We build infeed and conveyor modules for a large maker of packaging lines, and our prices are negotiated again every year. Each module has several driven shafts. Today each one needs a motor, a separate drive in the cabinet and two long cables. We want an integrated servo motor: motor, shaft position sensing and drive in one unit, fed by one hybrid cable.

The shaft's angle within a turn must be known at power-up, without a homing run. When the cabinet opens the stop pair, torque must go, even if the software hangs or one component has failed; the shaft may coast. Our fitters must be able to change failed electronics with the motor still bolted to the machine. Nobody may be able to touch live pins when the cable is pulled.

| Need | Target or limit |
|---|---|
| Torque | 1.1 N m at standstill, 0.5 N m at 6000 rpm, 3.5 N m peak |
| Supply | 250 to 700 V DC; full speed from 560 V |
| Pull at the middle of the shaft end | 660 N at 1000 rpm, 360 N at 6000 rpm; a fifth of that along the shaft |
| Bearing life at those loads | 20,000 h |
| Mounting | 70 mm flange, pilot 60 j6 x 2.5; four M5 on an 82 mm circle, on older frames 75 mm |
| Shaft end | 11 k6 x 23, plain |
| Cable | M40 hybrid plug: DC bus, earth, 24 V, stop pair, EtherCAT in and out |
| Room | 78 mm wide, 110 mm high, 235 mm behind the mounting face |
| Mass | 3.0 kg at most |
| Surroundings | IP54, air up to 40 °C |
| Volume | 6,000 a year |
| Works cost | €340, with 3 % less each following year |

**Design reasoning**

**What the loads ask for**

0.5 N m at 6000 rpm is 0.5 × 628 = 314 W at the shaft. The shaft must turn at 6000 rpm itself, so the motor drives it directly. The belt pull governs bearings and shaft; the room behind the flange governs the layout.

Positions below are measured rearward from the mounting face.

**Where the drive goes**

The electronics need a box about 70 wide, 146 long and 28 high.

| Layout | Result |
|---|---|
| Drive behind the motor | adds 146 × 28.4 / 70 = 59 mm to a 212 mm unit: 271 mm, over the 235 limit |
| Drive built into the motor casting | short, but a failed board takes the motor with it |
| Drive in its own box on top | 212 mm long, 100 mm high, comes off whole |

The box on top wins. Its four screws lie clear of both boards, so the drive is built and tested on the bench and then screwed down.

**Torque from a 62 mm stator**

The stator is 62 mm outside, 30 mm in the bore and 42 mm long. At 1.1 N m the gap carries 1.1 / (2π × 0.015² × 0.042) = 18.5 kPa, a sensible continuous load for a closed motor. A distributed winding would have longer coil ends in the same housing, so nine single-tooth coils of 128 turns face six poles.

Nine teeth and six poles cog 18 times a turn, every 20°. One straight row of magnets would pass that on to the belt. Two rows offset by half a period, 10°, cancel its main part. One rotor stamping does it: its keyway sits 5° off, and the second half-stack is turned over on the same key.

| Demand | What the design gives |
|---|---|
| 1.1 N m | about 1.55 A (estimate) |
| 3.5 N m | about 3.56 N m at 5.7 A, hot (estimate) |
| 5.7 A rms, 8.1 A crest | power module for 10 A, 1200 V |
| 6000 rpm | 48 V per 1000 rpm gives a crest of 6 × 48 × √2 = 407 V, below 560 V |

**Bearings and shaft**

The bearing centres are at 18 and 126, and the pull acts 11.5 in front of the face. At 660 N the front bearing carries 660 × 137.5 / 108 = 840 N and the rear one 180 N. A 17 × 47 × 14 bearing, rated at about 13.5 kN, lasts (13,500 / 840)³ million turns, or 69,000 h at 1000 rpm.

The hardest case is 6000 rpm with full outward thrust all the time: 458 N across the front bearing, and 72 N of thrust plus the wave spring's 80 N along it. The next lighter size on the same shaft, 17 × 40 × 12 at about 9.5 kN, would last some 14,000 h there; 20,000 h asks for 9.5 × ∛(20 / 14) = 10.7 kN. The larger bearing sees 0.56 × 458 + 2.1 × 152 = 576 N and lasts (13,500 / 576)³ million turns, about 36,000 h. It leaves no room for pockets, so the flange is solid round it. The earth stud's hole above it is only 9 deep, which leaves 1.5 mm of metal.

The front bearing is the fixed one, so the shaft end stays put and growth goes rearward. The rear bearing floats under an 80 N wave spring. It is 28 mm outside, so it passes through the 30 mm stator bore already on its shaft.

At the root of the 11 mm shaft end the bending stress is 660 × 11.5 / 131 = 58 MPa. A notch factor of 3 for the sharp step makes it 174 MPa, below the 280 MPa or so that C45 bears in rotating bending.

**A flange for two bolt circles**

The flange slots run from the 82 mm circle in to about 75. A straight slot would leave 0.25 mm of metal beside the counterbore of the nearest flange screw. Leaning it 12° away leaves 0.9. Milled flutes behind the slots take the M5 heads on the smaller circle.

**700 V in a small metal box**

The power board lies low, with its module on a raised seat that leads heat into the casting. The control board stands 6 mm above it. Apart from the connector and spacers that join them, the tallest part between them is 3.55 high and leaves too little air for safe separation, so a 2 mm silicone mat under the control board does that job. A polycarbonate sheet covers most of the floor below the live pins.

Two optocouplers act on the stop pair. One takes the 15 V from the gate drivers and the other blocks them; the processor only watches.

**Materials and processes**

The cost aim settles the castings. A housing die of perhaps €60,000, spread over three years, adds about €3.30 a motor. Milling the housing from solid would cost far more in machine time. Aluminium also keeps the mass down.

| Pieces | Material | Process, and what it asks |
|---|---|---|
| Motor housing, bearing shield, rear cover, drive box, lid | aluminium A380 | die cast; drafted walls, machined at joints, seats and holes |
| Front flange | aluminium A356 | gravity die cast, because its 8.5 mm plate and the thicker ring round the bearing would be porous in a pressure die |
| Shaft | steel C45 | turned, milled, ground |
| Stator and rotor laminations, 84 each | steel M400-50A | stamped, bonded |
| Balance rings | aluminium 7075-T6 | turned |
| Insulator rings; light guide; shaft cap | PBT-GF30 V0; PC; LDPE | injection moulded |
| Grommets | silicone | moulded |
| Gaskets, pads, barrier mat | silicone | die cut |
| Insulating sheet; slot liners, labels | PC V0; PET | die cut; the liners are then folded |
| Two boards, connection ring | FR4 | etched, soldered |

Bought: bearings, magnets, the single-turn absolute encoder, hybrid socket, power module, plugs and fasteners. The socket's insert stands 4 mm past its pins, with a narrow well round each pin or group.

**Leads that never move**

Phase and thermistor leads rise through a window behind the stator. The socket's leads rise through a second one above the encoder. Silicone grommets keep them off the cast edges. No lead crosses the turning shaft.

**Assembly and service**

1. Shrink the wound stator into the heated housing, against its shoulder and over its pin.
2. Build the rotor and press it into the flange's bearing. Guide both into the housing.
3. Fit shield and encoder from behind.
4. Screw down the tested drive. Close the rear cover while drawing its leads up into the box.
5. Screw on the earth lead, plug in, and close the lid.

To change the drive, take off the lid, free the leads and undo four screws. The three motor leads must come out of their screw plug, which is 11.1 high and cannot pass through the 6.8 mm gap under the power board. The motor stays on the machine.

**Check against the brief**

| Target | Verdict |
|---|---|
| Torque | to be tested; the peak has only 2 % in hand |
| Supply and speed | met by calculation at 560 V: 407 V plus 11 V over the winding's resistance at 0.5 N m leaves √(560² − 418²) = 373 V for its inductance, several times what that takes; at 250 V the shaft reaches at most 250 / (48√2) = 3,700 rpm |
| Bearing life | fatigue life met against 20,000 h: 69,000 h at 1000 rpm, about 59,000 h with full outward thrust, and about 36,000 h at 6000 rpm with full outward thrust all the time. Grease life near 83 °C isn't shown; it is to be worked out with the bearing maker, and may call for a longer-lasting grease |
| Mounting, shaft end | met on 82 mm: pilot 60 j6 x 2.5, slots 5.5 wide for M5, plain end 11 k6 x 23. On 75 mm the motor sits about 1° round, and reach for the key is to be tested |
| Cable plug | met: M40 socket with 2 + PE for the bus, four contacts for 24 V and stop pair, four each for EtherCAT in and out |
| Room | met without the cable's plug: 70.1 wide over the rating label, 100.2 high over the warning sign, 212 long. Missed with it: 235 − 212 = 23 mm is too short for a straight M40 plug and its cable. Question to the buyer: may the plug stand out past 235 mm or, from an angled socket, upward past 110 mm? An angled socket needs its own seat in the rear cover and a new path for its leads, still to be worked out. The model below has only the straight exit, and its release waits for the answer |
| Mass | met: 2.75 kg against 3.0; board parts not drawn, such as the bus capacitor, weigh far less than the 250 g left |
| IP54 | to be tested; the shaft opening relies on the front bearing's contact seals, as there is no lip seal |
| 40 °C air | to be tested; estimates are 83 °C at the box and 95 °C at the control board, whose parts are 105 °C grades. A box at 83 °C burns a hand, so the lid carries a hot-surface warning sign, a yellow triangle 23.5 mm high |
| Angle at power-up | met by the single-turn absolute encoder on the shaft |
| Stop | two hardware channels; to be tested with the software halted and with each component failed in turn |
| Safe pins | to be tested with the test finger |
| Drive change | possible with the motor in place; threading the motor leads back under the power board is to be tested |
| 6,000 a year | cast, stamped and moulded pieces suit it; assembly time per motor is still to be worked out |
| Cost | not costed; die castings, one rotor stamping and standard bearings serve it. A costing against €340, and €330 the year after, must come before release |

One trade-off I accept: braking energy goes back to the cabinet, since the drive has only a voltage clamp. In a housing bored to the top of its tolerance, the stator's shrink fit is used up at 120 °C, which leaves the torque to its pin. That I don't accept: before release the bore must go from H7 to H6, which wins back 0.011 mm, and the grip then left must be worked out. The power module's lead pattern must be taken from its maker's drawing before boards are ordered. The gate supply's start-up under load must be checked against the converter's data sheet.

design.py (build123d, millimetres) builds the pieces and their assembly, and ends with product, the parts list, where each made piece names the folder of its shop programs. Its other words: bodies: what moves as one, the first standing still; joins: how the copies of a body hold; joints: a tree, each at 0 in the pose drawn; cables: drawn only; order: each copy with the way it comes from, and how far; show: about six seconds of the product at work; stands: false if it is held, hung or bolted down; mounted: what a wall, door or bench holds; part_of: the larger machine; yearly: how many are made in a year; spec: the ratings, loads, sizes and flows of such a product; drives: what moves each axis; tools: tool points with their payload; tolerances: datums, sizes and fits that matter, by piece. Part 1 of 3:

FILE: design.py
"""Integrated servo motor: 70 mm flange, single stack, drive on top, 1.1 N m, 6000 rpm, 250 to 700 V DC.

Castings, shaft and boards share one frame: the origin is the middle of the mounting face, y runs rearward, z up.
"""
import math

from build123d import *


# ---- mounting face: IEC 60072 pilot 60 j6, M5 bolts on a circle of 82, shaft end 11 k6 x 23
FLANGE = 70
AXIS_Z = FLANGE / 2
PLATE_T, PLATE_R, PLATE_EDGE = 8.5, 3, 0.4
PILOT_D, PILOT_H = 60, 2.5
DISH_D, DISH_FLOOR_D, DISH_DEPTH = 53, 50, 2
BOLT_CIRCLE, SLOT_W = 82, 5.5
SLOT_IN, SLOT_OUT, SLOT_LEAN = 3.5, 1, 12  # each slot runs in to a circle of 75, and leans away from the housing screw beside it
FLUTE_D, FLUTE_ASIDE, FLUTE_FLARE, FLUTE_L = 9, 0.2, 35, 10  # room behind each slot for an M5 head (ISO 4762) on the circle of 75
SHAFT_END_D, SHAFT_END_L = 11, 23
CENTRE_D, CENTRE_BORE, CENTRE_BORE_L, CENTRE_THREAD, CENTRE_DRILL = 6.7, 4.3, 3.2, 10, 14  # DIN 332-D M4, to draw on and hold a hub
LEAD = 0.5  # lead-in chamfer of bores, spigots and shaft ends
DRAFT_OUT, DRAFT_IN = 1.5, 2

# ---- barrel: four shallow ridges, corners relieved for the mounting bolts
RIDGE_R = 10
FLANK_X, FLANK_Z, LOBE_R = 32, 23.5, 1
RELIEF, RELIEF_R = 23.9, 3
SEAM_Y, SHOULDER_Y, HOUSING_END = 27, 48, 166
LOBE = (28.9, 20.2)  # the housing screws stand in from the drafted cast skin of the flange
SCREW_SPOTS = [(LOBE[0], LOBE[1]), (-LOBE[1], LOBE[0]), (-LOBE[0], -LOBE[1]), (LOBE[1], -LOBE[0])]
DOWEL_SPOT = (18, 29.2)
DOWEL_D, DOWEL_L, DOWEL_SEAT, DOWEL_HOLE, DOWEL_ROOM = 3, 8, 5, 3.2, 4
FLANGE_DRAFT = 1

# ---- screws: pitch, clearance hole, head diameter, key
PITCH = {3: 0.5, 4: 0.7}
CLEAR = {3: 3.4, 4: 4.5}
HEAD = {3: 5.5, 4: 7}
KEY = {3: 2.5, 4: 3}
FLANGE_CLEAR, COUNTERBORE_D, COUNTERBORE_H = 4.3, 7.5, 4.4
SINK_D = 9.4  # countersink for ISO 10642 M4
M4_THREAD, M4_DRILL = 9, 10.5  # blind holes: length of thread, depth of drill
M3_THREAD, M3_DRILL = 7.5, 9
SHORT_THREAD, SHORT_DRILL = 6, 7  # M3, over a wall that must stay tight

# ---- earth stud
STUD_Y, STUD_L, STUD_SEAT_Z, STUD_SEAT_D, STUD_IN = 6, 20, 34.6, 10, 7
STUD_THREAD, STUD_DRILL = 7.5, 9  # shallow, over the bore of the front bearing
NUT_H, NUT_AF = 3.2, 7
WASHER = (4.3, 9, 0.8)
LOCK_WASHER = (4.1, 7.6, 0.9)

# ---- bearings: bore, outside, width, outside of the inner ring
FRONT_BEARING, FRONT_BEARING_Y = (17, 47, 14, 26.5), 11
FRONT_SEAT_D = FRONT_BEARING[1] + 0.02  # the outer ring is bonded in, against its shoulder
REAR_BEARING, REAR_BEARING_Y = (12, 28, 8, 17.1), 122
SEAL_LIP_D, SEAL_SINK, SEAL_T, SEAL_GRIP = 30.6, 0.4, 0.8, 0.6
BORE_CLIP_GROOVE, BORE_CLIP_SLOT, BORE_CLIP_T = 49.5, 1.85, 1.75  # DIN 472 47 x 1.75
BORE_CLIP_LUG, BORE_CLIP_B, BORE_CLIP_HOLE, BORE_CLIP_GAP = 6.4, 4.4, 2.5, 10
SHAFT_CLIP_GROOVE, SHAFT_CLIP_SLOT, SHAFT_CLIP_T = 16.2, 1.1, 1  # DIN 471 17 x 1
SHAFT_CLIP_LUG, SHAFT_CLIP_B, SHAFT_CLIP_HOLE, SHAFT_CLIP_WIDE, SHAFT_CLIP_GAP = 3.8, 2.3, 1.7, 3.4, 3.3
WAVE, WAVE_TURNS = (22.4, 27.4, 0.5, 4.4), 3  # wave spring, crest to crest: bore, outside, sheet, working height

# ---- inside of the flange, and the spigots of flange and rear cover
BORE_D = 62
SPIGOT_D, SPIGOT_L, SPIGOT_BORE = BORE_D - 0.03, 6, 55
CORD, GROOVE_D, GROOVE_W, GROOVE_AT = 1.5, 59.6, 2, 2  # O-ring 59 x 1.5
LIP_D = 40  # shoulder behind the front bearing's outer ring

# ---- stator: nine teeth, 128 turns of 0.425 wire on each, 49 % copper; 48 V per 1000 rpm, 11 ohm, 1.1 N m at 1.55 A and 3.56 N m at 5.7 A when hot
TEETH, SHEET, SHEETS = 9, 0.5, 84
STACK, STACK_Y = SHEET * SHEETS, 46
STACK_END = STACK_Y + STACK
STATOR_D, STATOR_BORE = BORE_D + 0.09, 30  # shrink fit, still tight at 120 C
TOOTH_W, TIP_BACK, TIP_HALF, YOKE, SLOT_R, YOKE_R = 5.8, 16.3, 4.4, 26.6, 0.5, 4
CLOCK_Y, CLOCK_L, CLOCK_TIP, CLOCK_PLAY = 56, 6, 29.8, 0.2  # a pin in the housing runs in a notch of the stack
PEGS, PEG_AT, PEG_D, PEG_HOLE, PEG_L = 3, 28, 1.5, 1.7, 2.2
LINER_T, LINER_PLAY, LINER_R = 0.2, 0.02, 0.3
LINER_LAP = 2  # over each insulator, as creepage from wire to iron
LINER_L = STACK + 2 * LINER_LAP
FLAP_AT, FLAP_END = 0.48, 26.3  # each flap of a liner: from the middle of the slot, and from the axis
COIL_IN, COIL_OUT, COIL_GAP, BRIDGE_H = 16.6, 26.3, 0.8, 3  # two gaps let the winding needle pass
COIL_CORE = TOOTH_W + 2 * (LINER_T + LINER_PLAY) + 0.06
CHEEK, WALL_H, WALL_DRAFT, RISER = (8.8, 1.2, 6), 9, 0.75, (2, 2)  # insulator ring: inner cheeks, outer wall, risers under the connection ring
WIRE_D, TAIL_AT = 0.425, 24  # where the ends leave the coil, along the tooth
PIN_AT, PIN_D, PIN_L, PIN_HOLE, PIN_SEAT = (4, 27.8), 1, 7.5, 1.1, 3  # terminal pins, across and along the tooth
RING_D, RING_BORE, RING_HOLE = 58.8, 35, 1.3
RING_Y = STACK_END + WALL_H + RISER[1]
TAPE_T, TAPE_W, TAPE_LAP = 0.2, 12, 5  # round the terminals, and its lap behind the front face of the connection ring
PHASE_R, PHASE_ANGLES, PHASE_HOLE = 19.3, (130, 90, 50), 1.2
BOARD_T = 1.6
BEAD = (3, 2.5, 1.2)  # winding thermistor

# ---- rotor: six poles on two bonded half-stacks; the second is turned over on the same key, which sets its magnets 10 degrees on
POLES, SKEW = 6, 10
CORE_D, CORE_BORE, NIB_W, NIB_H = 23, 16, 1.2, 0.6
CORE_KEY, CORE_KEY_L, KEYSEAT, KEYWAY_W, KEYWAY_TOP = 3, 36, 1.8, 3.05, 9.4  # DIN 6885 A 3 x 3
MAGNET_T, MAGNET_EDGE, MAGNET_ARC, GLUE = 2.8, 1.1, 53, 0.03
BAND_T = 0.2
BALANCE_D, BALANCE_T, BALANCE_HOLES, BALANCE_HOLE, BALANCE_CIRCLE, BALANCE_EDGE = 28, 3, 8, 2.5, 22, 0.3
CORE_SEAT_D = CORE_BORE + 0.02
BALANCE_BORE = CORE_SEAT_D - 0.06  # aluminium grows more than the shaft
NOSE_D, NOSE_L = 16, 7.5
COLLAR_D, COLLAR_L, WAIST_D, TAIL_D, SHAFT_TAIL = 23, 3, 18, 15, 137
TAPER_D, TAPER_L, TAPER = 7.5, 6, 1 / 3  # encoder taper 1:3
TAPER_DRILL, TAPER_ROOM = 5.4, 7.5

# ---- inside of the housing
CORE_DRAFT, CAST_BORE = 0.75, 61.2  # as cast, at both mouths
WINDING_D, WINDING_END = 60.2, RING_Y + TAPE_LAP + 1  # bored out round the terminals
LEDGE_Y, LEDGE_END, REGISTER_D = 125, 132, 40
LEDGE_RING, SPOKE_W = 47, 14  # the ledge is a ring on four spokes
SHIELD_CIRCLE, SHIELD_D, SHIELD_T, SHIELD_NOSE, SHIELD_NOSE_D, SHIELD_HOLE = 50, 59.4, 6, 120, 35, 20
DECK_Z, TRAY_Z, FRAME_W = FLANGE / 2, 33.8, 3.6
WINDOWS = [(0, 117, 20, 12), (-2, 150, 26, 14)]  # motor leads, socket leads: x, y, wide, long
WINDOW_R = 3
LEAD_D = {"phase": 1.6, "power": 2.2, "signal": 2.2, "encoder": 2.8}
GROMMET_BRIM, GROMMET_GRIP, GROMMET_BARB, GROMMET_SLIT = 1.5, 0.2, 0.5, 1
BOX_SCREW_X = 25
BOX_SCREWS = [(side * BOX_SCREW_X, y) for y in (54, 137) for side in (-1, 1)]  # all clear of the boards, so that the drive comes off whole
BOX_DOWELS = [(side * BOX_SCREW_X, 85) for side in (-1, 1)]
BOSS_D, WEB_W = 9, 7.4  # bosses in the box, and webs that take screws and dowels in the housing

# ---- encoder, rear cover and hybrid socket
ENCODER_D, ENCODER_L, ENCODER_GAP, ENCODER_HUB = 36.5, 21, 2, 10
ARM_CIRCLE, ARM_W, ARM_T, ARM_RING = 46, 7, 0.3, (28, 36)  # the encoder's spring coupling
ARM_FREE = (ENCODER_GAP - ARM_T) / 2  # to the shield, and to the encoder
SHIELD_END = LEDGE_END + SHIELD_T
ENCODER_END = SHIELD_END + ENCODER_GAP + ENCODER_L
ENCODER_SCREW_L, ENCODER_SCREW_Y = 30, 153.5
COVER_T, BODY_END, LENGTH = 6, 175, 212
PAD, PAD_R, COVER_WALL, COVER_HOLE, COVER_DISH = 45, 6, 4, 28, 36
SOCKET_FLANGE, SOCKET_T, SOCKET_HOLES, SOCKET_D, SOCKET_THREAD, SOCKET_BORE = 42, 4, 33, 36, 40, 30  # M40 coupling
SOCKET_RING, INSERT_Y, INSERT_L, CONTACT_L = 32, 180, 16, 10
SHROUD_D, SHROUD_PAST, POWER_WELL, SIGNAL_WELL = 26, 4, 4.6, 6.4  # the insert keeps a finger off the pins, IP2X
POWER_CONTACTS = {"PE": (-7.5, 6), "DC-": (0, 8.5), "DC+": (7.5, 6)}
SIGNAL_GROUPS = {"bus out": (-7.5, -3), "bus in": (0, -4), "24 V": (7.5, -3)}  # four contacts each

# ---- drive box and lid
BOX_Y, BOX_R = 29, 3.5
BOX_Z, BOX_SEAM, LID_TOP = 36.6, 51, 65
BAND_Z, PILLAR_Z, STEP_IN, NOSE_HALF = 47.5, 41, 1.5, 23
PILLAR_FRONT, PILLAR_REAR = 38, 156
FLOOR_T, ROOM_HALF, BOX_WALL = 3.1, 30.4, 4.6
FLOOR_Z = BOX_Z + FLOOR_T
LIP_W, REBATE, LID_SPIGOT, LID_PLAY = 1.3, 1.8, 1, 0.15
LID_SCREW_X, LID_SCREWS_Y, LID_BOSS = 28.3, (37, 149), 4.8
LID_SCREWS = [(x, y) for y in LID_SCREWS_Y for x in (-LID_SCREW_X, LID_SCREW_X)]
RECESS_X, RECESS_Z, RECESS_FRONT, RECESS_HALF = 21.5, 61, 51, 9
LID_DRAFT, LID_T, LID_EDGE = 2.5, 2.5, 1.5
FOOT_D = 7
SEAT, SEAT_Z = (36.8, 20), 41.5  # under the power module
POSTS, POST_D = [(x, y) for y in (62, 96) for x in (-25.8, 25.8)], 7
EARTH_SPOT, EARTH_Z = (-8, 165), 48
BASE_GASKET_T, LID_GASKET_T, PAD_T, PAD_FITTED, INSULATOR_T = 2, 1, 0.5, 0.4, 0.5
SHEET_PLAY, GUIDE_PLAY = 0.45, 0.25  # to cast and painted faces
MAT_T, MAT_Y = 2, 45  # barrier between the boards
LAMP_Y, LAMP_PITCH, GUIDE, GUIDE_BRIM, GUIDE_BRIM_T, GUIDE_PIN, GUIDE_PIN_L = 41, 4.5, (14, 4), 2, 1.5, 2.4, 3.5

# ---- boards and their connectors
BOARD_HALF, BOARD_Y, BOARD_HOLE = 29.2, 35.2, 3.2
BOARD_NECK, NECK_END = 20.8, 58  # between the front box screws
POWER_Z, POWER_END = 46.5, 126
FUSE_AT, FUSE_PITCH, TAB_X, TAB_END, WING_END = (17, 113), 37.5, 13.2, 153, 131  # the bus fuse lies on a tab of the power board
STANDOFF_L, STANDOFF_AF, STANDOFF_STUD, STANDOFF_DEPTH = 6, 5.5, 6, 4.5
CONTROL_Z, CONTROL_END = POWER_Z + BOARD_T + STANDOFF_L, 108
MODULE, MODULE_Y, MODULE_HOLES, ACCESS_HOLE = (36, 22.7, 3.1), 94, 31, 6.5
MODULE_ROW, LOGIC_PITCH, BOOT_PITCH, POWER_PITCH = 13.5, 1.4, 5.6, 4.7
LOGIC_HOLE, POWER_HOLE = 0.75, 1.2
MODULE_PINS = ([(-15.4 + BOOT_PITCH * (k // 2) + LOGIC_PITCH * (k % 2), -MODULE_ROW) for k in range(6)]
               + [(1.4 + LOGIC_PITCH * k, -MODULE_ROW) for k in range(11)]
               + [(POWER_PITCH * (3 - k), MODULE_ROW) for k in range(7)])
HEADER_AT, HEADER_PITCH, HEADER_WAYS, HEADER_HOLE = (-14.5, 39.5), 2, 5, 0.8
TERMINAL_PITCH, TERMINAL_H, TERMINAL_L, TERMINAL_BACK, TERMINAL_ENDS, TERMINAL_HOLE = 7.62, 7.25, 9.2, 1.2, 5.2, 1.2  # Phoenix MC 1,5 G-3,81, every second pole
TERMINAL_PLUG, TERMINAL_PLUG_H, TERMINAL_NOSE = 9.4, 11.1, 6.5  # its plug, MC 1,5 ST-3,81
TERMINAL_Y = POWER_END - TERMINAL_L + TERMINAL_BACK
MOTOR_X, BUS_X = -16.5, 4
CONVERTER, CONVERTER_AT, CONVERTER_SPAN, CONVERTER_PITCH = (12.8, 7.5, 3.55), (-1.5, 47.6), 10.3, 0.65  # astride the barrier
FILM_CAP, FILM_PITCH = (24.8, 120.5), 15  # bus capacitor
SIGNAL_PITCH, SIGNAL_H, SIGNAL_L, SIGNAL_PLUG = 1.25, 4.25, 4.05, 2  # JST GH
SIGNAL_Y = CONTROL_END - 0.8  # the sockets' mouths
SIGNAL_SOCKETS = {"thermistor": (-25.3, 2), "encoder": (-13.9, 9), "bus": (1.2, 8), "supply": (13.4, 4)}  # x, ways
BUS_CHIP, BUS_CHIP_AT = (9, 9, 0.9), (1.7, 74.5)  # EtherCAT slave controller
GAP_PAD_W, GAP_PAD_T, GAP_PAD_FITTED = 11, 3, 2.4  # from that chip to a pedestal in the lid
PEDESTAL_Z = CONTROL_Z + BOARD_T + BUS_CHIP[2] + GAP_PAD_FITTED

# ---- cap and label
CAP_L, CAP_WALL, CAP_BRIM, CAP_BORE, CAP_DRAFT = 24.5, 1, 18.6, 11.35, 0.85
CHANNEL_W, CHANNEL_TOP, CHANNEL_L, CAP_TURN = 4.6, 8.8, 23, 168
LABEL_Y, LABEL_L, LABEL_UP, LABEL_DOWN, LABEL_T = 102, 60, 22, 11, 0.2
SIGN_Y, SIGN_R, SIGN_CORNER = 95, 17, 2  # warning sign on the lid, printed with ISO 7010 W017, hot surface

UP = (Align.CENTER, Align.CENTER, Align.MIN)
DOWN = (Align.CENTER, Align.CENTER, Align.MAX)


# ---------------------------------------------------------------- sketching aids
def tan(degrees):
    return math.tan(math.radians(degrees))


def turned(point, degrees):
    """A point (x, y, ...) turned about the origin; a corner radius after it stays."""
    c, s = math.cos(math.radians(degrees)), math.sin(math.radians(degrees))
    return (point[0] * c - point[1] * s, point[0] * s + point[1] * c, *point[2:])


def circle_of(diameter, count, start=0):
    return [turned((diameter / 2, 0), start + 360 * k / count) for k in range(count)]


def across(y):
    """The plane square to the shaft at y; its own x and y are the motor's x and z, and it faces forward."""
    return Plane.XZ.offset(-y)


def level(z):
    return Plane.XY.offset(z)


def mirrored(right):
    """A whole outline from its right half."""
    return right + [(-p[0], *p[1:]) for p in reversed(right)]


def oblong(half, y0, y1, radius):
    return mirrored([(half, y0, radius), (half, y1, radius)])


def bend(before, corner, after, radius):
    """Start, middle and end of the arc that rounds a corner."""
    at = Vector(corner)
    back, on = (Vector(before) - at).normalized(), (Vector(after) - at).normalized()
    half = math.radians(back.get_angle(on)) / 2
    reach = radius / math.tan(half)
    return at + back * reach, at + (back + on).normalized() * (radius / math.sin(half) - radius), at + on * reach


def outline(corners):
    """A face from corners (x, y) or (x, y, radius), counter-clockwise."""
    ends = [bend(before[:2], corner[:2], after[:2], corner[2] if len(corner) > 2 else 0)
            for before, corner, after in zip(corners[-1:] + corners[:-1], corners, corners[1:] + corners[:1])]
    edges = []
    for (start, middle, end), following in zip(ends, ends[1:] + ends[:1]):
        if (end - start).length > 1e-6:
            edges.append(Edge.make_three_point_arc(start, middle, end))
        if (following[0] - end).length > 1e-6:
            edges.append(Edge.make_line(end, following[0]))
    return Face(Wire(edges))


def drafted(corners, plane, length, draft=0, edge=0):
    """A prism on an outline, along the plane's normal (or against it), that narrows by the draft angle; edge rounds its far end."""
    if length < 0:
        corners, plane, length = [(p[0], -p[1], *p[2:]) for p in reversed(corners)], plane.reverse(), -length
    with BuildPart(mode=Mode.PRIVATE) as prism:
        extrude(outline(corners), amount=length, taper=draft)
        if edge:
            fillet(prism.faces().sort_by(Axis.Z)[-1].edges(), edge)
    return plane * prism.part


def about_shaft(profile):
    """A solid of revolution about y, from points (diameter, y)."""
    with BuildPart(mode=Mode.PRIVATE) as solid:
        with BuildSketch() as sketch:
            Polygon(*[(d / 2, y) for d, y in profile], align=None)
        revolve(sketch.sketch, axis=Axis.Y)
    return solid.part


def blind_hole(diameter, depth, tap_depth=0):
    """A drilled hole from z = 0 downward, with the drill's point; a thread is drawn at its major diameter."""
    drill = diameter - PITCH[diameter] if tap_depth else diameter
    thread = [(diameter / 2, 0), (diameter / 2, -tap_depth), (drill / 2, -tap_depth)] if tap_depth else [(drill / 2, 0)]
    with BuildPart(mode=Mode.PRIVATE) as hole:
        with BuildSketch(Plane.XZ) as sketch:
            Polygon((0, 0), *thread, (drill / 2, -depth), (0, -depth - drill / 2 * tan(20)), align=None)
        revolve(sketch.sketch, axis=Axis.Z)
    return hole.part


def on_face(y, spots, facing):
    """Places on an end face at y; facing is -1 on a front face and 1 on a rear one."""
    return [Location((x, y, z), (-90 * facing, 0, 0)) for x, z in spots]


def tube(bore, outside, height):
    with BuildPart(mode=Mode.PRIVATE) as ring:
        Cylinder(outside / 2, height, align=UP)
        Cylinder(bore / 2, height, align=UP, mode=Mode.SUBTRACT)
    return ring.part


# ---------------------------------------------------------------- outlines
SHIELD_SPOTS, ARM_SPOTS = circle_of(SHIELD_CIRCLE, 4), circle_of(ARM_CIRCLE, 4, 45)
QUARTER = [(FLANGE / 2, 0, RIDGE_R), (FLANK_X, FLANK_Z, LOBE_R), (RELIEF, RELIEF, RELIEF_R), (FLANK_Z, FLANK_X, LOBE_R)]
BARREL = [turned(p, 90 * k) for k in range(4) for p in QUARTER]
DECK_HALF = FLANK_X - (DECK_Z - FLANK_Z) * tan(DRAFT_OUT)
DECK_Y = SHOULDER_Y + (DECK_Z - FLANK_Z) * tan(DRAFT_OUT)
REAR_END = [(FLANGE / 2, 0, RIDGE_R), (FLANK_X, FLANK_Z), (DECK_HALF, DECK_Z, 1), (-DECK_HALF, DECK_Z, 1), (-FLANK_X, FLANK_Z), *BARREL[8:]]


def tray_outline(inset=0, web=WEB_W):
    """Inside of the housing's top frame, round the webs of the box screws and dowels."""
    wall, boss = DECK_HALF - FRAME_W - inset, BOX_SCREW_X - web / 2 - inset
    half, front = web / 2 + inset, BOX_SCREWS[0][1]
    right = [(boss, DECK_Y + FRAME_W + inset, 2), (boss, front + half, 3.5), (wall, front + half, 2)]
    for y in (BOX_DOWELS[0][1], BOX_SCREWS[2][1]):
        right += [(wall, y - half, 2), (boss, y - half, 3.5), (boss, y + half, 3.5), (wall, y + half, 2)]
    return mirrored(right + [(wall, HOUSING_END - FRAME_W - inset, 2)])


def room_outline(inset=0):
    """Inside of box and lid at their seam, round the bosses of the lid screws."""
    wall, boss, half = ROOM_HALF - inset, LID_SCREW_X - LID_BOSS - inset, LID_BOSS + inset
    front, rear = LID_SCREWS_Y
    return mirrored([(boss, BOX_Y + BOX_WALL + inset, 2), (boss, front + half, 4), (wall, front + half, 2), (wall, rear - half, 2),
                     (boss, rear - half, 4), (boss, rear + half, 4), (wall, rear + half, 2), (wall, BODY_END - BOX_WALL - inset, 2)])


def box_outline(inset=0):
    return oblong(FLANGE / 2 - inset, BOX_Y + inset, BODY_END - inset, max(BOX_R - inset, 1.5))


def crown_outline(inset=0):
    """The lid's top, with the four screw recesses left out."""
    side, step, rear = FLANGE / 2 - inset, RECESS_X + 0.5 - inset, LID_SCREWS_Y[1]
    return mirrored([(step, BOX_Y + inset, 3), (step, RECESS_FRONT + inset, 3), (side, RECESS_FRONT + inset, 3),
                     (side, rear - RECESS_HALF - inset, 3), (step, rear - RECESS_HALF - inset, 3), (step, rear + RECESS_HALF + inset, 3),
                     (side, rear + RECESS_HALF + inset, 3), (side, BODY_END - inset, max(BOX_R - inset, 2))])


def window_outline(window, more=0):
    x, y, wide, long = window
    return [(x + px, py, r) for px, py, r in oblong(wide / 2 + more, y - long / 2 - more, y + long / 2 + more, WINDOW_R + more)]


def square_at(centre, wide, radius):
    return [(centre[0] + x, centre[1] + y, r) for x, y, r in oblong(wide / 2, -wide / 2, wide / 2, radius)]


BOARD_SIDE = [(BOARD_NECK, BOARD_Y, 1), (BOARD_NECK, NECK_END, 3), (BOARD_HALF, NECK_END, 1)]
CONTROL_OUTLINE = mirrored([*BOARD_SIDE, (BOARD_HALF, CONTROL_END, 1)])
POWER_OUTLINE = [*BOARD_SIDE, (BOARD_HALF, WING_END, 1), (BOARD_NECK, WING_END, 2), (BOARD_NECK, TAB_END, 1), (TAB_X, TAB_END, 1), (TAB_X, POWER_END, 2),
                 (-BOARD_HALF, POWER_END, 1), *mirrored(BOARD_SIDE)[len(BOARD_SIDE):]]


def in_slot(along, aside, corner):
    """A point by the mounting slot in that corner of the flange: outward along the slot from the circle of 82, and away from the housing screw."""
    out, over = turned((along, aside), -SLOT_LEAN)
    return turned((BOLT_CIRCLE / 2 + out, over), 45 + 90 * corner)


def flute_outline(corner, inset=0):
    """A rounded V behind a mounting slot: one wall runs beside the housing screw, the other flares."""
    radius = FLUTE_D / 2 - inset
    reach = radius / tan(FLUTE_FLARE / 2)
    walls = [turned((reach + FLUTE_L, 0), angle) for angle in (0, FLUTE_FLARE)]
    apex = (-SLOT_IN - reach, FLUTE_ASIDE - radius)
    return [(*in_slot(*apex, corner), radius), *[in_slot(apex[0] + u, apex[1] + v, corner) for u, v in walls]]


def slot_outline(inset=0, radius=SLOT_R):
    """A stator slot that lies along y, from one tooth tip round to the next."""
    flank = [(-TIP_HALF, TIP_BACK + inset), (-TOOTH_W / 2 - inset, TIP_BACK + inset, radius), (-TOOTH_W / 2 - inset, YOKE - inset, radius)]
    right = [turned(p, -180 / TEETH) for p in flank]
    return right + [(0, (YOKE - inset) / math.cos(math.pi / TEETH), YOKE_R - inset)] + [(-p[0], *p[1:]) for p in reversed(right)]


def liner_outline(inset, radius):
    """One skin of a slot liner: round the slot, on past both tooth tips, and back along the flanks of the two coils."""
    side = FLAP_AT + inset
    fold = (TIP_BACK + inset) / math.cos(math.pi / TEETH) - side * tan(180 / TEETH)
    return [(side, FLAP_END), (side, fold, radius), *slot_outline(inset, radius)[1:-1], (-side, fold, radius), (-side, FLAP_END)]


def slot_punch():
    """The slot with its opening, which runs into the bore."""
    slot = slot_outline()
    return [(slot[0][0], STATOR_BORE / 2 - 1), *slot, (slot[-1][0], STATOR_BORE / 2 - 1)]


PEG_SPOTS = circle_of(2 * PEG_AT, PEGS, 90 + 360 / TEETH)
CLOCK_NOTCH = oblong((DOWEL_D + CLOCK_PLAY) / 2, CLOCK_TIP - CLOCK_PLAY, STATOR_D / 2 + 1, SLOT_R)
KEYWAY = [turned(p, -SKEW / 2) for p in oblong(KEYWAY_W / 2, CORE_BORE / 2 - 2, KEYWAY_TOP, 0.25)]


def spigot_profile(y, way):
    """Outside of a spigot with its O-ring groove, from the joint face at y to its tip."""
    steps = [(SPIGOT_D, 0), (SPIGOT_D, GROOVE_AT), (GROOVE_D, GROOVE_AT), (GROOVE_D, GROOVE_AT + GROOVE_W), (SPIGOT_D, GROOVE_AT + GROOVE_W),
             (SPIGOT_D, SPIGOT_L - LEAD), (SPIGOT_D - 2 * LEAD, SPIGOT_L)]
    return [(d, y + way * along) for d, along in steps]


# ---------------------------------------------------------------- front flange
def flange_body():
    with BuildPart(mode=Mode.PRIVATE) as body:
        add(drafted(oblong(FLANGE / 2, -FLANGE / 2, FLANGE / 2, PLATE_R), across(0), -PLATE_T, FLANGE_DRAFT))
        add(drafted(BARREL, across(0), -SEAM_Y, FLANGE_DRAFT))
    return body.part


def flange_room():
    """The cored room inside the spigot; in front of it the flange is solid round the bearing."""
    tip = SEAM_Y + SPIGOT_L + 1
    return about_shaft([(0, SEAM_Y), (SPIGOT_BORE + 1, SEAM_Y), (SPIGOT_BORE + 1 + 2 * (tip - SEAM_Y) * tan(DRAFT_IN), tip), (0, tip)])


def make_front_flange():
    seat, shoulder = FRONT_SEAT_D, FRONT_BEARING_Y + FRONT_BEARING[2]
    floor, groove = DISH_DEPTH - PILOT_H, FRONT_BEARING_Y - BORE_CLIP_SLOT
    with BuildPart() as flange:
        add(flange_body())
        chamfer(flange.faces().sort_by(Axis.Y)[0].edges(), PLATE_EDGE)
        add(about_shaft([(0, -PILOT_H), (PILOT_D - 2 * LEAD, -PILOT_H), (PILOT_D, LEAD - PILOT_H), (PILOT_D, 0), (0, 0)]))
        add(about_shaft([(0, SEAM_Y), *spigot_profile(SEAM_Y, 1), (0, SEAM_Y + SPIGOT_L)]))
        add(flange_room(), mode=Mode.SUBTRACT)
        add(about_shaft([(0, -PILOT_H), (DISH_D, -PILOT_H), (DISH_FLOOR_D, floor), (seat + 2 * LEAD, floor), (seat, floor + LEAD), (seat, groove),
                         (BORE_CLIP_GROOVE, groove), (BORE_CLIP_GROOVE, FRONT_BEARING_Y), (seat, FRONT_BEARING_Y), (seat, shoulder),
                         (LIP_D, shoulder), (LIP_D, SEAM_Y), (0, SEAM_Y)]), mode=Mode.SUBTRACT)
        with BuildSketch(across(0)):
            with PolarLocations(BOLT_CIRCLE / 2, 4, 45):
                with Locations(turned(((SLOT_OUT - SLOT_IN) / 2, 0), -SLOT_LEAN)):
                    SlotCenterToCenter(SLOT_IN + SLOT_OUT, SLOT_W, rotation=-SLOT_LEAN)
        extrude(amount=-PLATE_T, mode=Mode.SUBTRACT)
        for corner in range(4):
            add(drafted(flute_outline(corner), across(SEAM_Y), SEAM_Y - PLATE_T), mode=Mode.SUBTRACT)
        with Locations(*on_face(0, SCREW_SPOTS, -1)):
            Cylinder(COUNTERBORE_D / 2, COUNTERBORE_H, align=DOWN, mode=Mode.SUBTRACT)
            Cylinder(FLANGE_CLEAR / 2, SEAM_Y, align=DOWN, mode=Mode.SUBTRACT)
        with Locations(*on_face(SEAM_Y, [DOWEL_SPOT], 1)):
            add(blind_hole(DOWEL_HOLE, DOWEL_ROOM), mode=Mode.SUBTRACT)
        with Locations((0, STUD_Y, STUD_SEAT_Z)):
            Cylinder(STUD_SEAT_D / 2, 1, align=UP, mode=Mode.SUBTRACT)
            add(blind_hole(4, STUD_DRILL, STUD_THREAD), mode=Mode.SUBTRACT)
    return flange.part


# ---------------------------------------------------------------- motor housing
def housing_body(stock=0):
    """The outside with its top frame and windows; stock stands on the faces that are machined."""
    low = FLANK_Z - 2
    with BuildPart(mode=Mode.PRIVATE) as body:
        add(drafted(BARREL, across(SEAM_Y - stock), SEAM_Y - HOUSING_END - 2 * stock))
        foot = (FLANK_Z - low) * tan(DRAFT_OUT)
        frame = drafted(oblong(FLANK_X + foot, SHOULDER_Y - foot, HOUSING_END + 5, 0), level(low), DECK_Z + stock - low, DRAFT_OUT)
        frame -= drafted(tray_outline(-tan(DRAFT_IN)), level(DECK_Z + 1), low - DECK_Z, DRAFT_IN)
        add(frame & drafted(oblong(FLANGE, -FLANGE, FLANGE, 0), across(SEAM_Y), SEAM_Y - HOUSING_END - stock))
        add(drafted(tray_outline(-tan(DRAFT_IN)), level(DECK_Z + 1), TRAY_Z - DECK_Z - 1, DRAFT_IN), mode=Mode.SUBTRACT)
        for window in WINDOWS:
            add(drafted(window_outline(window), level(DECK_Z), low - DECK_Z, 3), mode=Mode.SUBTRACT)
    return body.part


def cast_bore(y):
    """Diameter of the housing's cored bore at y: it narrows from both mouths toward the ledge."""
    return CAST_BORE - 2 * tan(CORE_DRAFT) * (y - SEAM_Y if y <= LEDGE_Y else HOUSING_END - y)


def ledge_windows():
    """The four cored gaps between the spokes; they narrow rearward."""
    start, end = LEDGE_Y, LEDGE_END + 1
    lean = (end - start) * tan(DRAFT_IN)
    with BuildPart(mode=Mode.PRIVATE) as gaps:
        add(about_shaft([(LEDGE_RING - 2 * lean, start), (cast_bore(start), start), (cast_bore(start) - 2 * lean, end), (LEDGE_RING, end)]))
        for angle in (0, 90):
            spoke = [turned(p, angle) for p in oblong(SPOKE_W / 2 + lean, -FLANGE / 2, FLANGE / 2, 0)]
            add(drafted(spoke, across(end), end - start, DRAFT_IN), mode=Mode.SUBTRACT)
    return gaps.part


def make_motor_housing():
    seat = HOUSING_END - SPIGOT_L - LEAD
    with BuildPart() as housing:
        add(housing_body())
        add(about_shaft([(0, SEAM_Y), (BORE_D + LEAD, SEAM_Y), (BORE_D, SEAM_Y + 2 * LEAD), (BORE_D, STACK_END), (WINDING_D, STACK_END),
                         (WINDING_D, WINDING_END), (cast_bore(WINDING_END), WINDING_END),
                         (cast_bore(LEDGE_Y), LEDGE_Y), (REGISTER_D, LEDGE_Y), (REGISTER_D, LEDGE_END), (cast_bore(LEDGE_END), LEDGE_END),
                         (cast_bore(seat), seat), (BORE_D, seat), (BORE_D, HOUSING_END - 2 * LEAD), (BORE_D + LEAD, HOUSING_END), (0, HOUSING_END)]), mode=Mode.SUBTRACT)
        add(ledge_windows(), mode=Mode.SUBTRACT)
        with Locations(*on_face(SEAM_Y, SCREW_SPOTS, -1), *[(x, y, DECK_Z) for x, y in BOX_SCREWS]):
            add(blind_hole(4, M4_DRILL, M4_THREAD), mode=Mode.SUBTRACT)
        with Locations(*on_face(HOUSING_END, SCREW_SPOTS, 1)):
            add(blind_hole(3, M3_DRILL, M3_THREAD), mode=Mode.SUBTRACT)
        with Locations(*on_face(SEAM_Y, [DOWEL_SPOT], -1), *on_face(HOUSING_END, [DOWEL_SPOT], 1), *[(x, y, DECK_Z) for x, y in BOX_DOWELS]):
            add(blind_hole(DOWEL_D, DOWEL_SEAT + 1), mode=Mode.SUBTRACT)
        with Locations(*on_face(LEDGE_END, SHIELD_SPOTS, 1)):
            Cylinder(4 / 2, LEDGE_END - LEDGE_Y, align=DOWN, mode=Mode.SUBTRACT)
        with Locations((0, CLOCK_Y, TRAY_Z)):
            Cylinder(DOWEL_D / 2, TRAY_Z - CLOCK_TIP, align=DOWN, mode=Mode.SUBTRACT)
    return housing.part


# ---------------------------------------------------------------- bearing shield and rear cover
SPRING_SEAT = REAR_BEARING_Y + REAR_BEARING[2] + WAVE[3]
CREEP_Y, CREEP_D = 125, 30.5  # groove of the creep ring
REAR_SEAT_D, SHIELD_REGISTER = REAR_BEARING[1] + 0.02, REGISTER_D - 0.03


def make_bearing_shield():
    seat, register = REAR_SEAT_D, SHIELD_REGISTER
    with BuildPart() as shield:
        add(about_shaft([(seat + 2 * LEAD, SHIELD_NOSE), (SHIELD_NOSE_D, SHIELD_NOSE), (SHIELD_NOSE_D, LEDGE_Y), (register - 2 * LEAD, LEDGE_Y),
                         (register, LEDGE_Y + LEAD), (register, LEDGE_END), (SHIELD_D, LEDGE_END), (SHIELD_D - 2 * SHIELD_T * tan(DRAFT_OUT), SHIELD_END),
                         (SHIELD_HOLE, SHIELD_END), (SHIELD_HOLE, SPRING_SEAT), (seat, SPRING_SEAT), (seat, CREEP_Y + GROOVE_W),
                         (CREEP_D, CREEP_Y + GROOVE_W), (CREEP_D, CREEP_Y), (seat, CREEP_Y), (seat, SHIELD_NOSE + LEAD)]))
        with Locations(*on_face(SHIELD_END, SHIELD_SPOTS, 1)):
            Cylinder(CLEAR[4] / 2, SHIELD_T, align=DOWN, mode=Mode.SUBTRACT)
        with Locations(*on_face(SHIELD_END, ARM_SPOTS, 1)):
            Cylinder(3 / 2, SHIELD_T, align=DOWN, mode=Mode.SUBTRACT)
    return shield.part


def cover_body(stock=0):
    with BuildPart(mode=Mode.PRIVATE) as body:
        add(drafted(REAR_END, across(HOUSING_END), -COVER_T, DRAFT_OUT))
        add(drafted(oblong(PAD / 2, -PAD / 2, PAD / 2, PAD_R), across(HOUSING_END + COVER_T), HOUSING_END + COVER_T - BODY_END - stock, 5))
    return body.part


SOCKET_CIRCLE = SOCKET_HOLES * math.sqrt(2)
SOCKET_SPOTS = circle_of(SOCKET_CIRCLE, 4, 45)


def cover_room():
    """The inside, round four bosses that keep the socket's screw holes blind."""
    tip, floor, dish = HOUSING_END - SPIGOT_L - 1, HOUSING_END + COVER_T - COVER_WALL, BODY_END - COVER_WALL
    with BuildPart(mode=Mode.PRIVATE) as room:
        add(about_shaft([(0, tip), (SPIGOT_BORE + 1, tip), (SPIGOT_BORE, floor), (COVER_DISH + 2 * (dish - floor), floor), (COVER_DISH, dish),
                         (COVER_HOLE + 1, dish), (COVER_HOLE, BODY_END + 1), (0, BODY_END + 1)]))
        boss = oblong(POST_D / 2, (SOCKET_CIRCLE - POST_D) / 2, FLANGE / 2, 3)
        for k in range(4):
            add(drafted([turned(p, 45 + 90 * k) for p in boss], across(dish), dish - HOUSING_END, DRAFT_IN), mode=Mode.SUBTRACT)
    return room.part


def make_rear_cover():
    with BuildPart() as cover:
        add(cover_body())
        add(about_shaft([(0, HOUSING_END), *spigot_profile(HOUSING_END, -1), (0, HOUSING_END - SPIGOT_L)]))
        add(cover_room(), mode=Mode.SUBTRACT)
        with Locations(*on_face(BODY_END, SCREW_SPOTS, 1)):
            Cylinder(CLEAR[3] / 2, BODY_END - HOUSING_END, align=DOWN, mode=Mode.SUBTRACT)
        with Locations(*on_face(BODY_END, SOCKET_SPOTS, 1)):
            add(blind_hole(3, SHORT_DRILL, SHORT_THREAD), mode=Mode.SUBTRACT)
        with Locations(*on_face(HOUSING_END, [DOWEL_SPOT], -1)):
            add(blind_hole(DOWEL_HOLE, DOWEL_ROOM), mode=Mode.SUBTRACT)
    return cover.part


# ---------------------------------------------------------------- drive box and lid
MODULE_SCREWS = [(side * MODULE_HOLES / 2, MODULE_Y) for side in (-1, 1)]


def box_body(stock=0):
    """The drive box as cast; stock stands on the faces that are machined."""
    side = FLANGE / 2
    with BuildPart(mode=Mode.PRIVATE) as body:
        add(drafted(box_outline(), level(BOX_SEAM), PILLAR_Z - BOX_SEAM, DRAFT_OUT, 1))
        for way in (-1, 1):
            flank = [(way * side + x, y, r) for x, y, r in oblong(3, PILLAR_FRONT, PILLAR_REAR, 1)]
            add(drafted(flank, level(PILLAR_Z), BAND_Z - PILLAR_Z, DRAFT_IN), mode=Mode.SUBTRACT)
        add(drafted(box_outline(STEP_IN), level(BOX_SEAM), BOX_Z - BOX_SEAM, DRAFT_OUT, 1))
        add(drafted(oblong(NOSE_HALF, BOX_Y, BOX_Y + 10, 2), level(BOX_SEAM), BOX_Z - BOX_SEAM, DRAFT_OUT))
        if stock:
            add(drafted(box_outline(), level(BOX_SEAM), stock, DRAFT_OUT))
        add(drafted(room_outline(-tan(DRAFT_IN)), level(BOX_SEAM + 1), FLOOR_Z - BOX_SEAM - 1, DRAFT_IN, 1), mode=Mode.SUBTRACT)
        add(drafted(oblong(SEAT[0] / 2, MODULE_Y - SEAT[1] / 2, MODULE_Y + SEAT[1] / 2, 2), level(FLOOR_Z), SEAT_Z + stock - FLOOR_Z, 5))
        for x, y in POSTS:  # each post runs into the wall beside it
            post = [(x + math.copysign(1.5, x) + px, py, r) for px, py, r in oblong(POST_D / 2 + 1.5, y - POST_D / 2, y + POST_D / 2, 3)]
            add(drafted(post, level(FLOOR_Z), POWER_Z + stock - FLOOR_Z, 3))
        boss = [(EARTH_SPOT[0] + x, y, r) for x, y, r in oblong(BOSS_D / 2, EARTH_SPOT[1] - BOSS_D / 2, BODY_END - 2.5, 3)]
        add(drafted(boss, level(FLOOR_Z), EARTH_Z + stock - FLOOR_Z, 3))
        with Locations(*[(x, y, BOX_Z) for x, y in BOX_SCREWS]):
            Cone(FOOT_D / 2 - (BOX_Z - DECK_Z + stock) * tan(5), FOOT_D / 2, BOX_Z - DECK_Z + stock, align=DOWN)
        for window in WINDOWS:
            add(drafted(window_outline(window), level(FLOOR_Z), -FLOOR_T, 5), mode=Mode.SUBTRACT)
    return body.part


def make_drive_box():
    land = BOX_SEAM - REBATE
    with BuildPart() as box:
        add(box_body())
        add(drafted(box_outline(LIP_W), level(BOX_SEAM), -REBATE), mode=Mode.SUBTRACT)
        with Locations(*[(x, y, land) for x, y in LID_SCREWS]):
            add(blind_hole(4, M4_DRILL - 1.5, M4_THREAD - 1.5), mode=Mode.SUBTRACT)
        with Locations((*EARTH_SPOT, EARTH_Z)):
            add(blind_hole(4, M4_DRILL - 1.5, M4_THREAD - 1.5), mode=Mode.SUBTRACT)
        with Locations(*[(x, y, POWER_Z) for x, y in POSTS]):
            add(blind_hole(3, SHORT_DRILL, SHORT_THREAD), mode=Mode.SUBTRACT)
        for spots, diameter in ((BOX_SCREWS, CLEAR[4]), (BOX_DOWELS, DOWEL_HOLE), (MODULE_SCREWS, 3)):
            with Locations(*[(x, y, DECK_Z) for x, y in spots]):
                Cylinder(diameter / 2, SEAT_Z - DECK_Z, align=UP, mode=Mode.SUBTRACT)
    return box.part


def guide_outline(more=0):
    return oblong(GUIDE[0] / 2 + more, LAMP_Y - GUIDE[1] / 2 - more, LAMP_Y + GUIDE[1] / 2 + more, GUIDE[1] / 2 + more - 0.5)


def lid_body():
    """The lid's outside above the seam."""
    with BuildPart(mode=Mode.PRIVATE) as body:
        for corners, top in ((box_outline(), RECESS_Z), (crown_outline(), LID_TOP)):
            add(drafted(corners, level(BOX_SEAM), top - BOX_SEAM, LID_DRAFT, LID_EDGE))
    return body.part


def lid_room():
    start, ceiling = BOX_SEAM - LID_SPIGOT - 1, LID_TOP - LID_T
    with BuildPart(mode=Mode.PRIVATE) as room:
        add(drafted(room_outline(-2 * tan(DRAFT_IN)), level(start), RECESS_Z - LID_T - start, DRAFT_IN))
        step, side, rear = RECESS_X - LID_T, ROOM_HALF - 0.5, LID_SCREWS_Y[1]
        vault = mirrored([(step, BOX_Y + BOX_WALL + 0.5, 2), (step, RECESS_FRONT + LID_T, 4), (side, RECESS_FRONT + LID_T, 2),
                          (side, rear - RECESS_HALF - LID_T, 2), (step, rear - RECESS_HALF - LID_T, 4), (step, BODY_END - BOX_WALL - 0.5, 2)])
        add(drafted(vault, level(RECESS_Z - LID_T), ceiling - RECESS_Z + LID_T, 3))
        add(drafted(guide_outline(GUIDE_PLAY), level(ceiling), LID_T, 3))
        add(drafted(square_at(BUS_CHIP_AT, GAP_PAD_W + 2, 2), level(ceiling), PEDESTAL_Z - ceiling, 5), mode=Mode.SUBTRACT)
    return room.part


def make_lid():
    with BuildPart() as lid:
        add(lid_body())
        add(drafted(box_outline(LIP_W + LID_PLAY), level(BOX_SEAM), -LID_SPIGOT))
        add(lid_room(), mode=Mode.SUBTRACT)
        with Locations(*[(x, y, RECESS_Z) for x, y in LID_SCREWS]):
            Cylinder(CLEAR[4] / 2, RECESS_Z - BOX_SEAM + LID_SPIGOT, align=DOWN, mode=Mode.SUBTRACT)
            Cone(0, SINK_D / 2, SINK_D / 2, align=DOWN, mode=Mode.SUBTRACT)
    return lid.part


def make_light_guide():
    """Its top lies flush in the lid; a pin reaches down to each of the three lamps."""
    ceiling = LID_TOP - LID_T
    with BuildPart() as guide:
        add(drafted(guide_outline(), level(ceiling), LID_T, 3))
        add(drafted(guide_outline(GUIDE_BRIM), level(ceiling), -GUIDE_BRIM_T, 2))
        with Locations(*[(k * LAMP_PITCH, LAMP_Y, ceiling - GUIDE_BRIM_T) for k in (-1, 0, 1)]):
            Cone(GUIDE_PIN / 2 - GUIDE_PIN_L * tan(2), GUIDE_PIN / 2, GUIDE_PIN_L, align=DOWN)
    return guide.part


# ---------------------------------------------------------------- die-cut pieces: thickness, outline, windows, round holes
BASE_GASKET = (BASE_GASKET_T, oblong(DECK_HALF, DECK_Y, HOUSING_END, 1), [tray_outline(0.2, FOOT_D + 3)],
               [(x, y, FOOT_D + 0.5) for x, y in BOX_SCREWS] + [(x, y, DOWEL_HOLE) for x, y in BOX_DOWELS])
LID_GASKET = (LID_GASKET_T, box_outline(LIP_W + LID_PLAY), [room_outline(0.2)], [(x, y, CLEAR[4] - 0.3) for x, y in LID_SCREWS])
THERMAL_PAD = (PAD_T, oblong(SEAT[0] / 2 + 1.5, MODULE_Y - SEAT[1] / 2 - 1.5, MODULE_Y + SEAT[1] / 2 + 1.5, 2), [], [(x, y, CLEAR[3]) for x, y in MODULE_SCREWS])
SHEET_NECK, SHEET_WING = POSTS[1][0] - POST_D / 2 - SHEET_PLAY, POSTS[2][1] + POST_D / 2 + 1
INSULATING_SHEET = (INSULATOR_T, mirrored([(SHEET_NECK, BOX_SCREWS[0][1] + BOSS_D / 2, 2), (SHEET_NECK, SHEET_WING, 2), (ROOM_HALF - 2, SHEET_WING, 2), (ROOM_HALF - 2, WING_END + 1, 2)]),
                    [oblong(SEAT[0] / 2 + SHEET_PLAY, MODULE_Y - SEAT[1] / 2 - SHEET_PLAY, MODULE_Y + SEAT[1] / 2 + SHEET_PLAY, 2), window_outline(WINDOWS[0], SHEET_PLAY)], [])
MAT_SIDE = [(BOARD_NECK, MAT_Y), *[(x, POSTS[0][1] + POST_D / 2 + SHEET_PLAY) for x in (BOARD_NECK, BOARD_HALF)],
            *[(x, POSTS[2][1] - POST_D / 2 - SHEET_PLAY) for x in (BOARD_HALF, SHEET_NECK)],
            *[(x, POSTS[2][1] + POST_D / 2 + SHEET_PLAY) for x in (SHEET_NECK, BOARD_HALF)], (BOARD_HALF, CONTROL_END)]
BARRIER_MAT = (MAT_T, mirrored([(x, y, 1) for x, y in MAT_SIDE]), [], [])
GAP_PAD = (GAP_PAD_T, square_at(BUS_CHIP_AT, GAP_PAD_W, 1), [], [])
WARNING_SIGN = (LABEL_T, [(x, SIGN_Y + y, SIGN_CORNER) for x, y in circle_of(2 * SIGN_R, 3, 90)], [], [])


def die_cut(thickness, corners, windows, holes):
    with BuildPart() as piece:
        with BuildSketch():
            add(outline(corners))
            for window in windows:
                add(outline(window), mode=Mode.SUBTRACT)
            for x, y, diameter in holes:
                with Locations((x, y)):
                    Circle(diameter / 2, mode=Mode.SUBTRACT)
        extrude(amount=thickness)
    return piece.part


def make_base_gasket():
    return die_cut(*BASE_GASKET)


def make_lid_gasket():
    return die_cut(*LID_GASKET)


def make_thermal_pad():
    return die_cut(*THERMAL_PAD)


def make_gap_pad():
    return die_cut(*GAP_PAD)


def make_warning_sign():
    return die_cut(*WARNING_SIGN)


def make_insulating_sheet():
    return die_cut(*INSULATING_SHEET)


def make_barrier_mat():
    """Stuck under the control board, it is the reinforced insulation between that board and the live parts below."""
    return die_cut(*BARRIER_MAT)


RIDGE_ANGLE = math.degrees(math.atan2(FLANGE / 2 - FLANK_X, FLANK_Z))


def make_rating_label():
    """It lies over the ridge of the left flank."""
    lift = LABEL_T / math.cos(math.radians(RIDGE_ANGLE))
    under = [(-FLANGE / 2 + abs(z) * tan(RIDGE_ANGLE), z) for z in (-LABEL_DOWN, LABEL_UP)]
    over = [(x + dx, z + dz) for (x, z), (dx, dz) in zip(under, (turned((-LABEL_T, 0), RIDGE_ANGLE), turned((-LABEL_T, 0), -RIDGE_ANGLE)))]
    with BuildPart() as label:
        with BuildSketch(across(LABEL_Y)):
            add(outline([under[0], (-FLANGE / 2, 0, RIDGE_R), under[1], over[1], (-FLANGE / 2 - lift, 0, RIDGE_R + LABEL_T), over[0]]))
        extrude(amount=-LABEL_L)
    return label.part

# ---------------------------------------------------------------- stator
def make_stator_lamination():
    with BuildPart() as lamination:
        with BuildSketch():
            Circle(STATOR_D / 2)
            Circle(STATOR_BORE / 2, mode=Mode.SUBTRACT)
            for k in range(TEETH):
                add(outline([turned(p, (k + 0.5) * 360 / TEETH) for p in slot_punch()]), mode=Mode.SUBTRACT)
            add(outline(CLOCK_NOTCH), mode=Mode.SUBTRACT)
            with Locations(*PEG_SPOTS):
                Circle(PEG_HOLE / 2, mode=Mode.SUBTRACT)
        extrude(amount=SHEET)
    return lamination.part


def make_slot_liner():
    """Its two flaps stand out through the slot's mouth while the needle winds, and are then tucked in between the coils."""
    with BuildPart() as liner:
        with BuildSketch():
            add(outline(liner_outline(LINER_PLAY, LINER_R + LINER_T) + liner_outline(LINER_PLAY + LINER_T, LINER_R)[::-1]))
        extrude(amount=LINER_L)
    return liner.part


TOOTH_ANGLES = [360 * k / TEETH for k in range(TEETH)]
PIN_SPOTS = [turned((side * PIN_AT[0], PIN_AT[1]), angle) for angle in TOOTH_ANGLES for side in (-1, 1)]


def make_insulator_ring():
    """It covers one end of the stack on three pegs: a wall round the yoke, and a bridge and a cheek on each tooth. The rear one takes the terminal pins."""
    wide, thick, high = CHEEK
    yoke = [turned((0, YOKE / math.cos(math.pi / TEETH), YOKE_R), angle + 180 / TEETH) for angle in TOOTH_ANGLES]
    with BuildPart(mode=Mode.PRIVATE) as tooth:
        with BuildSketch(Plane.XZ.offset(0.5 - TIP_BACK)):
            add(outline(mirrored([(TOOTH_W / 2, 0), (TOOTH_W / 2 - BRIDGE_H * tan(1), BRIDGE_H, 1)])))
        extrude(amount=TIP_BACK - YOKE - 1)
        add(drafted(oblong(wide / 2, TIP_BACK - thick, TIP_BACK, 0.4), level(0), high, 1))
    with BuildPart() as ring:
        Cone(RING_D / 2, RING_D / 2 - WALL_H * tan(WALL_DRAFT), WALL_H, align=UP)
        add(drafted(yoke, level(0), WALL_H, -WALL_DRAFT), mode=Mode.SUBTRACT)
        with PolarLocations(0, TEETH):
            add(tooth.part)
        with Locations(*[(*turned((0, PEG_AT), angle), WALL_H) for angle in TOOTH_ANGLES]):
            Cone(RISER[0] / 2, RISER[0] / 2 - RISER[1] * tan(1), RISER[1], align=UP)
        with Locations(*PEG_SPOTS):
            Cone(PEG_D / 2 - PEG_L * tan(1), PEG_D / 2, PEG_L, align=DOWN)
        with Locations(*[(x, y, WALL_H) for x, y in PIN_SPOTS]):
            Cylinder(PIN_HOLE / 2, PIN_SEAT, align=DOWN, mode=Mode.SUBTRACT)
    return ring.part


def make_terminal_pin():
    with BuildPart() as pin:
        Cylinder(PIN_D / 2, PIN_L, align=UP)
        chamfer(pin.edges().filter_by(GeomType.CIRCLE), PIN_D / 4)
    return pin.part


def make_terminal_tape():
    """It keeps the pins and pads 4 mm of creepage from the housing."""
    return tube(RING_D, RING_D + 2 * TAPE_T, TAPE_W)


def coil_build(along):
    """Depth of the winding at that distance along the tooth."""
    return along * tan(180 / TEETH) - COIL_GAP - COIL_CORE / 2


def make_coil():
    """The winding of one tooth, centred on the stack; the needle wraps both wire ends round their pins at the rear."""
    inside, wrap = STACK + 2 * BRIDGE_H, -STACK / 2 - WALL_H - RISER[1] / 2
    with BuildPart() as coil:
        for along in (COIL_IN, COIL_OUT):
            with BuildSketch(Plane.XZ.offset(-along)):
                RectangleRounded(COIL_CORE + 2 * coil_build(along), inside + 2 * coil_build(along), 1 + coil_build(along))
        loft()
        with BuildSketch(Plane.XZ.offset(-COIL_IN)):
            RectangleRounded(COIL_CORE, inside, 1)
        extrude(amount=COIL_IN - COIL_OUT, mode=Mode.SUBTRACT)
        for x in (-PIN_AT[0], PIN_AT[0]):
            start = (x, TAIL_AT, -inside / 2 - 1)
            with BuildLine() as tail:
                FilletPolyline(start, (x, TAIL_AT, wrap), (x, PIN_AT[1] - (PIN_D + WIRE_D) / 2, wrap), radius=1)
            with BuildSketch(Plane(start)) as wire:
                Circle(WIRE_D / 2)
            sweep(wire.sketch, tail.line)
            with Locations((x, PIN_AT[1], wrap - 1.5 * WIRE_D)):
                add(tube(PIN_D + GLUE, PIN_D + GLUE + 2 * WIRE_D, 3 * WIRE_D))
    return coil.part


PHASE_SPOTS = [turned((PHASE_R, 0), angle) for angle in PHASE_ANGLES]
RING_NOTCH = 3.5  # radius; the thermistor's lead passes here, and it marks the top


def make_connection_ring():
    with BuildPart() as ring:
        with BuildSketch():
            Circle(RING_D / 2)
            Circle(RING_BORE / 2, mode=Mode.SUBTRACT)
            with Locations(turned((0, RING_D / 2), -180 / TEETH)):
                Circle(RING_NOTCH, mode=Mode.SUBTRACT)
            with Locations(*PIN_SPOTS):
                Circle(RING_HOLE / 2, mode=Mode.SUBTRACT)
            with Locations(*PHASE_SPOTS):
                Circle(PHASE_HOLE / 2, mode=Mode.SUBTRACT)
        extrude(amount=BOARD_T)
    return ring.part


def make_winding_thermistor():
    with BuildPart() as bead:
        Box(*BEAD, align=UP)
        fillet(bead.edges(), 0.4)
    return bead.part


# ---------------------------------------------------------------- rotor
def rotor_outline():
    """The core's rim as corners: a rib between each two magnets, and the seats between them."""
    root = math.sqrt((CORE_D / 2) ** 2 - (NIB_W / 2) ** 2)
    rib = [(root, -NIB_W / 2), (CORE_D / 2 + NIB_H, -NIB_W / 2, 0.25), (CORE_D / 2 + NIB_H, NIB_W / 2, 0.25), (root, NIB_W / 2)]
    half = 180 / POLES - math.degrees(math.asin(NIB_W / CORE_D))
    seat = turned((CORE_D / 2 / math.cos(math.radians(half)), 0, CORE_D / 2), 180 / POLES)
    return [turned(p, 360 * k / POLES) for k in range(POLES) for p in (*rib, seat)]


def make_rotor_lamination():
    with BuildPart() as lamination:
        with BuildSketch():
            add(outline(rotor_outline()))
            Circle(CORE_BORE / 2, mode=Mode.SUBTRACT)
            add(outline(KEYWAY), mode=Mode.SUBTRACT)
        extrude(amount=SHEET)
    return lamination.part


def make_core_key():
    with BuildPart() as key:
        with BuildSketch():
            SlotOverall(CORE_KEY_L, CORE_KEY, rotation=90)
        extrude(amount=CORE_KEY)
    return key.part


def make_magnet():
    """A loaf-shaped segment on the y axis: thick in the middle and thin at the edges, against cogging."""
    seat = CORE_D / 2 + GLUE
    foot, edge = [[turned((0, radius), side * MAGNET_ARC / 2) for side in (-1, 1)] for radius in (seat, seat + MAGNET_EDGE)]
    with BuildPart() as magnet:
        with BuildSketch():
            with BuildLine():
                ThreePointArc(foot[0], (0, seat), foot[1])
                Line(foot[1], edge[1])
                ThreePointArc(edge[1], (0, CORE_D / 2 + MAGNET_T), edge[0])
                Line(edge[0], foot[0])
            make_face()
        extrude(amount=STACK / 2 - 0.1)
    return magnet.part


def make_magnet_band():
    # the tape runs straight from one magnet's crown to the next, and is drawn round
    return tube(CORE_D + 2 * MAGNET_T, CORE_D + 2 * (MAGNET_T + BAND_T), STACK)


def make_balance_ring():
    with BuildPart() as ring:
        add(tube(BALANCE_BORE, BALANCE_D, BALANCE_T))
        chamfer(ring.edges().filter_by(GeomType.CIRCLE), BALANCE_EDGE)
        with PolarLocations(BALANCE_CIRCLE / 2, BALANCE_HOLES):
            Hole(BALANCE_HOLE / 2)
    return ring.part


JOURNAL_END = FRONT_BEARING_Y + FRONT_BEARING[2]
CLIP_GROOVE = [(FRONT_BEARING[0], FRONT_BEARING_Y - SHAFT_CLIP_SLOT), (SHAFT_CLIP_GROOVE, FRONT_BEARING_Y - SHAFT_CLIP_SLOT),
               (SHAFT_CLIP_GROOVE, FRONT_BEARING_Y), (FRONT_BEARING[0], FRONT_BEARING_Y)]
SHAFT_FRONT = [(SHAFT_END_D - 2 * LEAD, -SHAFT_END_L), (SHAFT_END_D, LEAD - SHAFT_END_L), (SHAFT_END_D, 0), (NOSE_D - 2 * LEAD, 0), (NOSE_D, LEAD),
               (NOSE_D, NOSE_L - 1), (FRONT_BEARING[0], NOSE_L), *CLIP_GROOVE, (FRONT_BEARING[0], JOURNAL_END), (COLLAR_D, JOURNAL_END)]
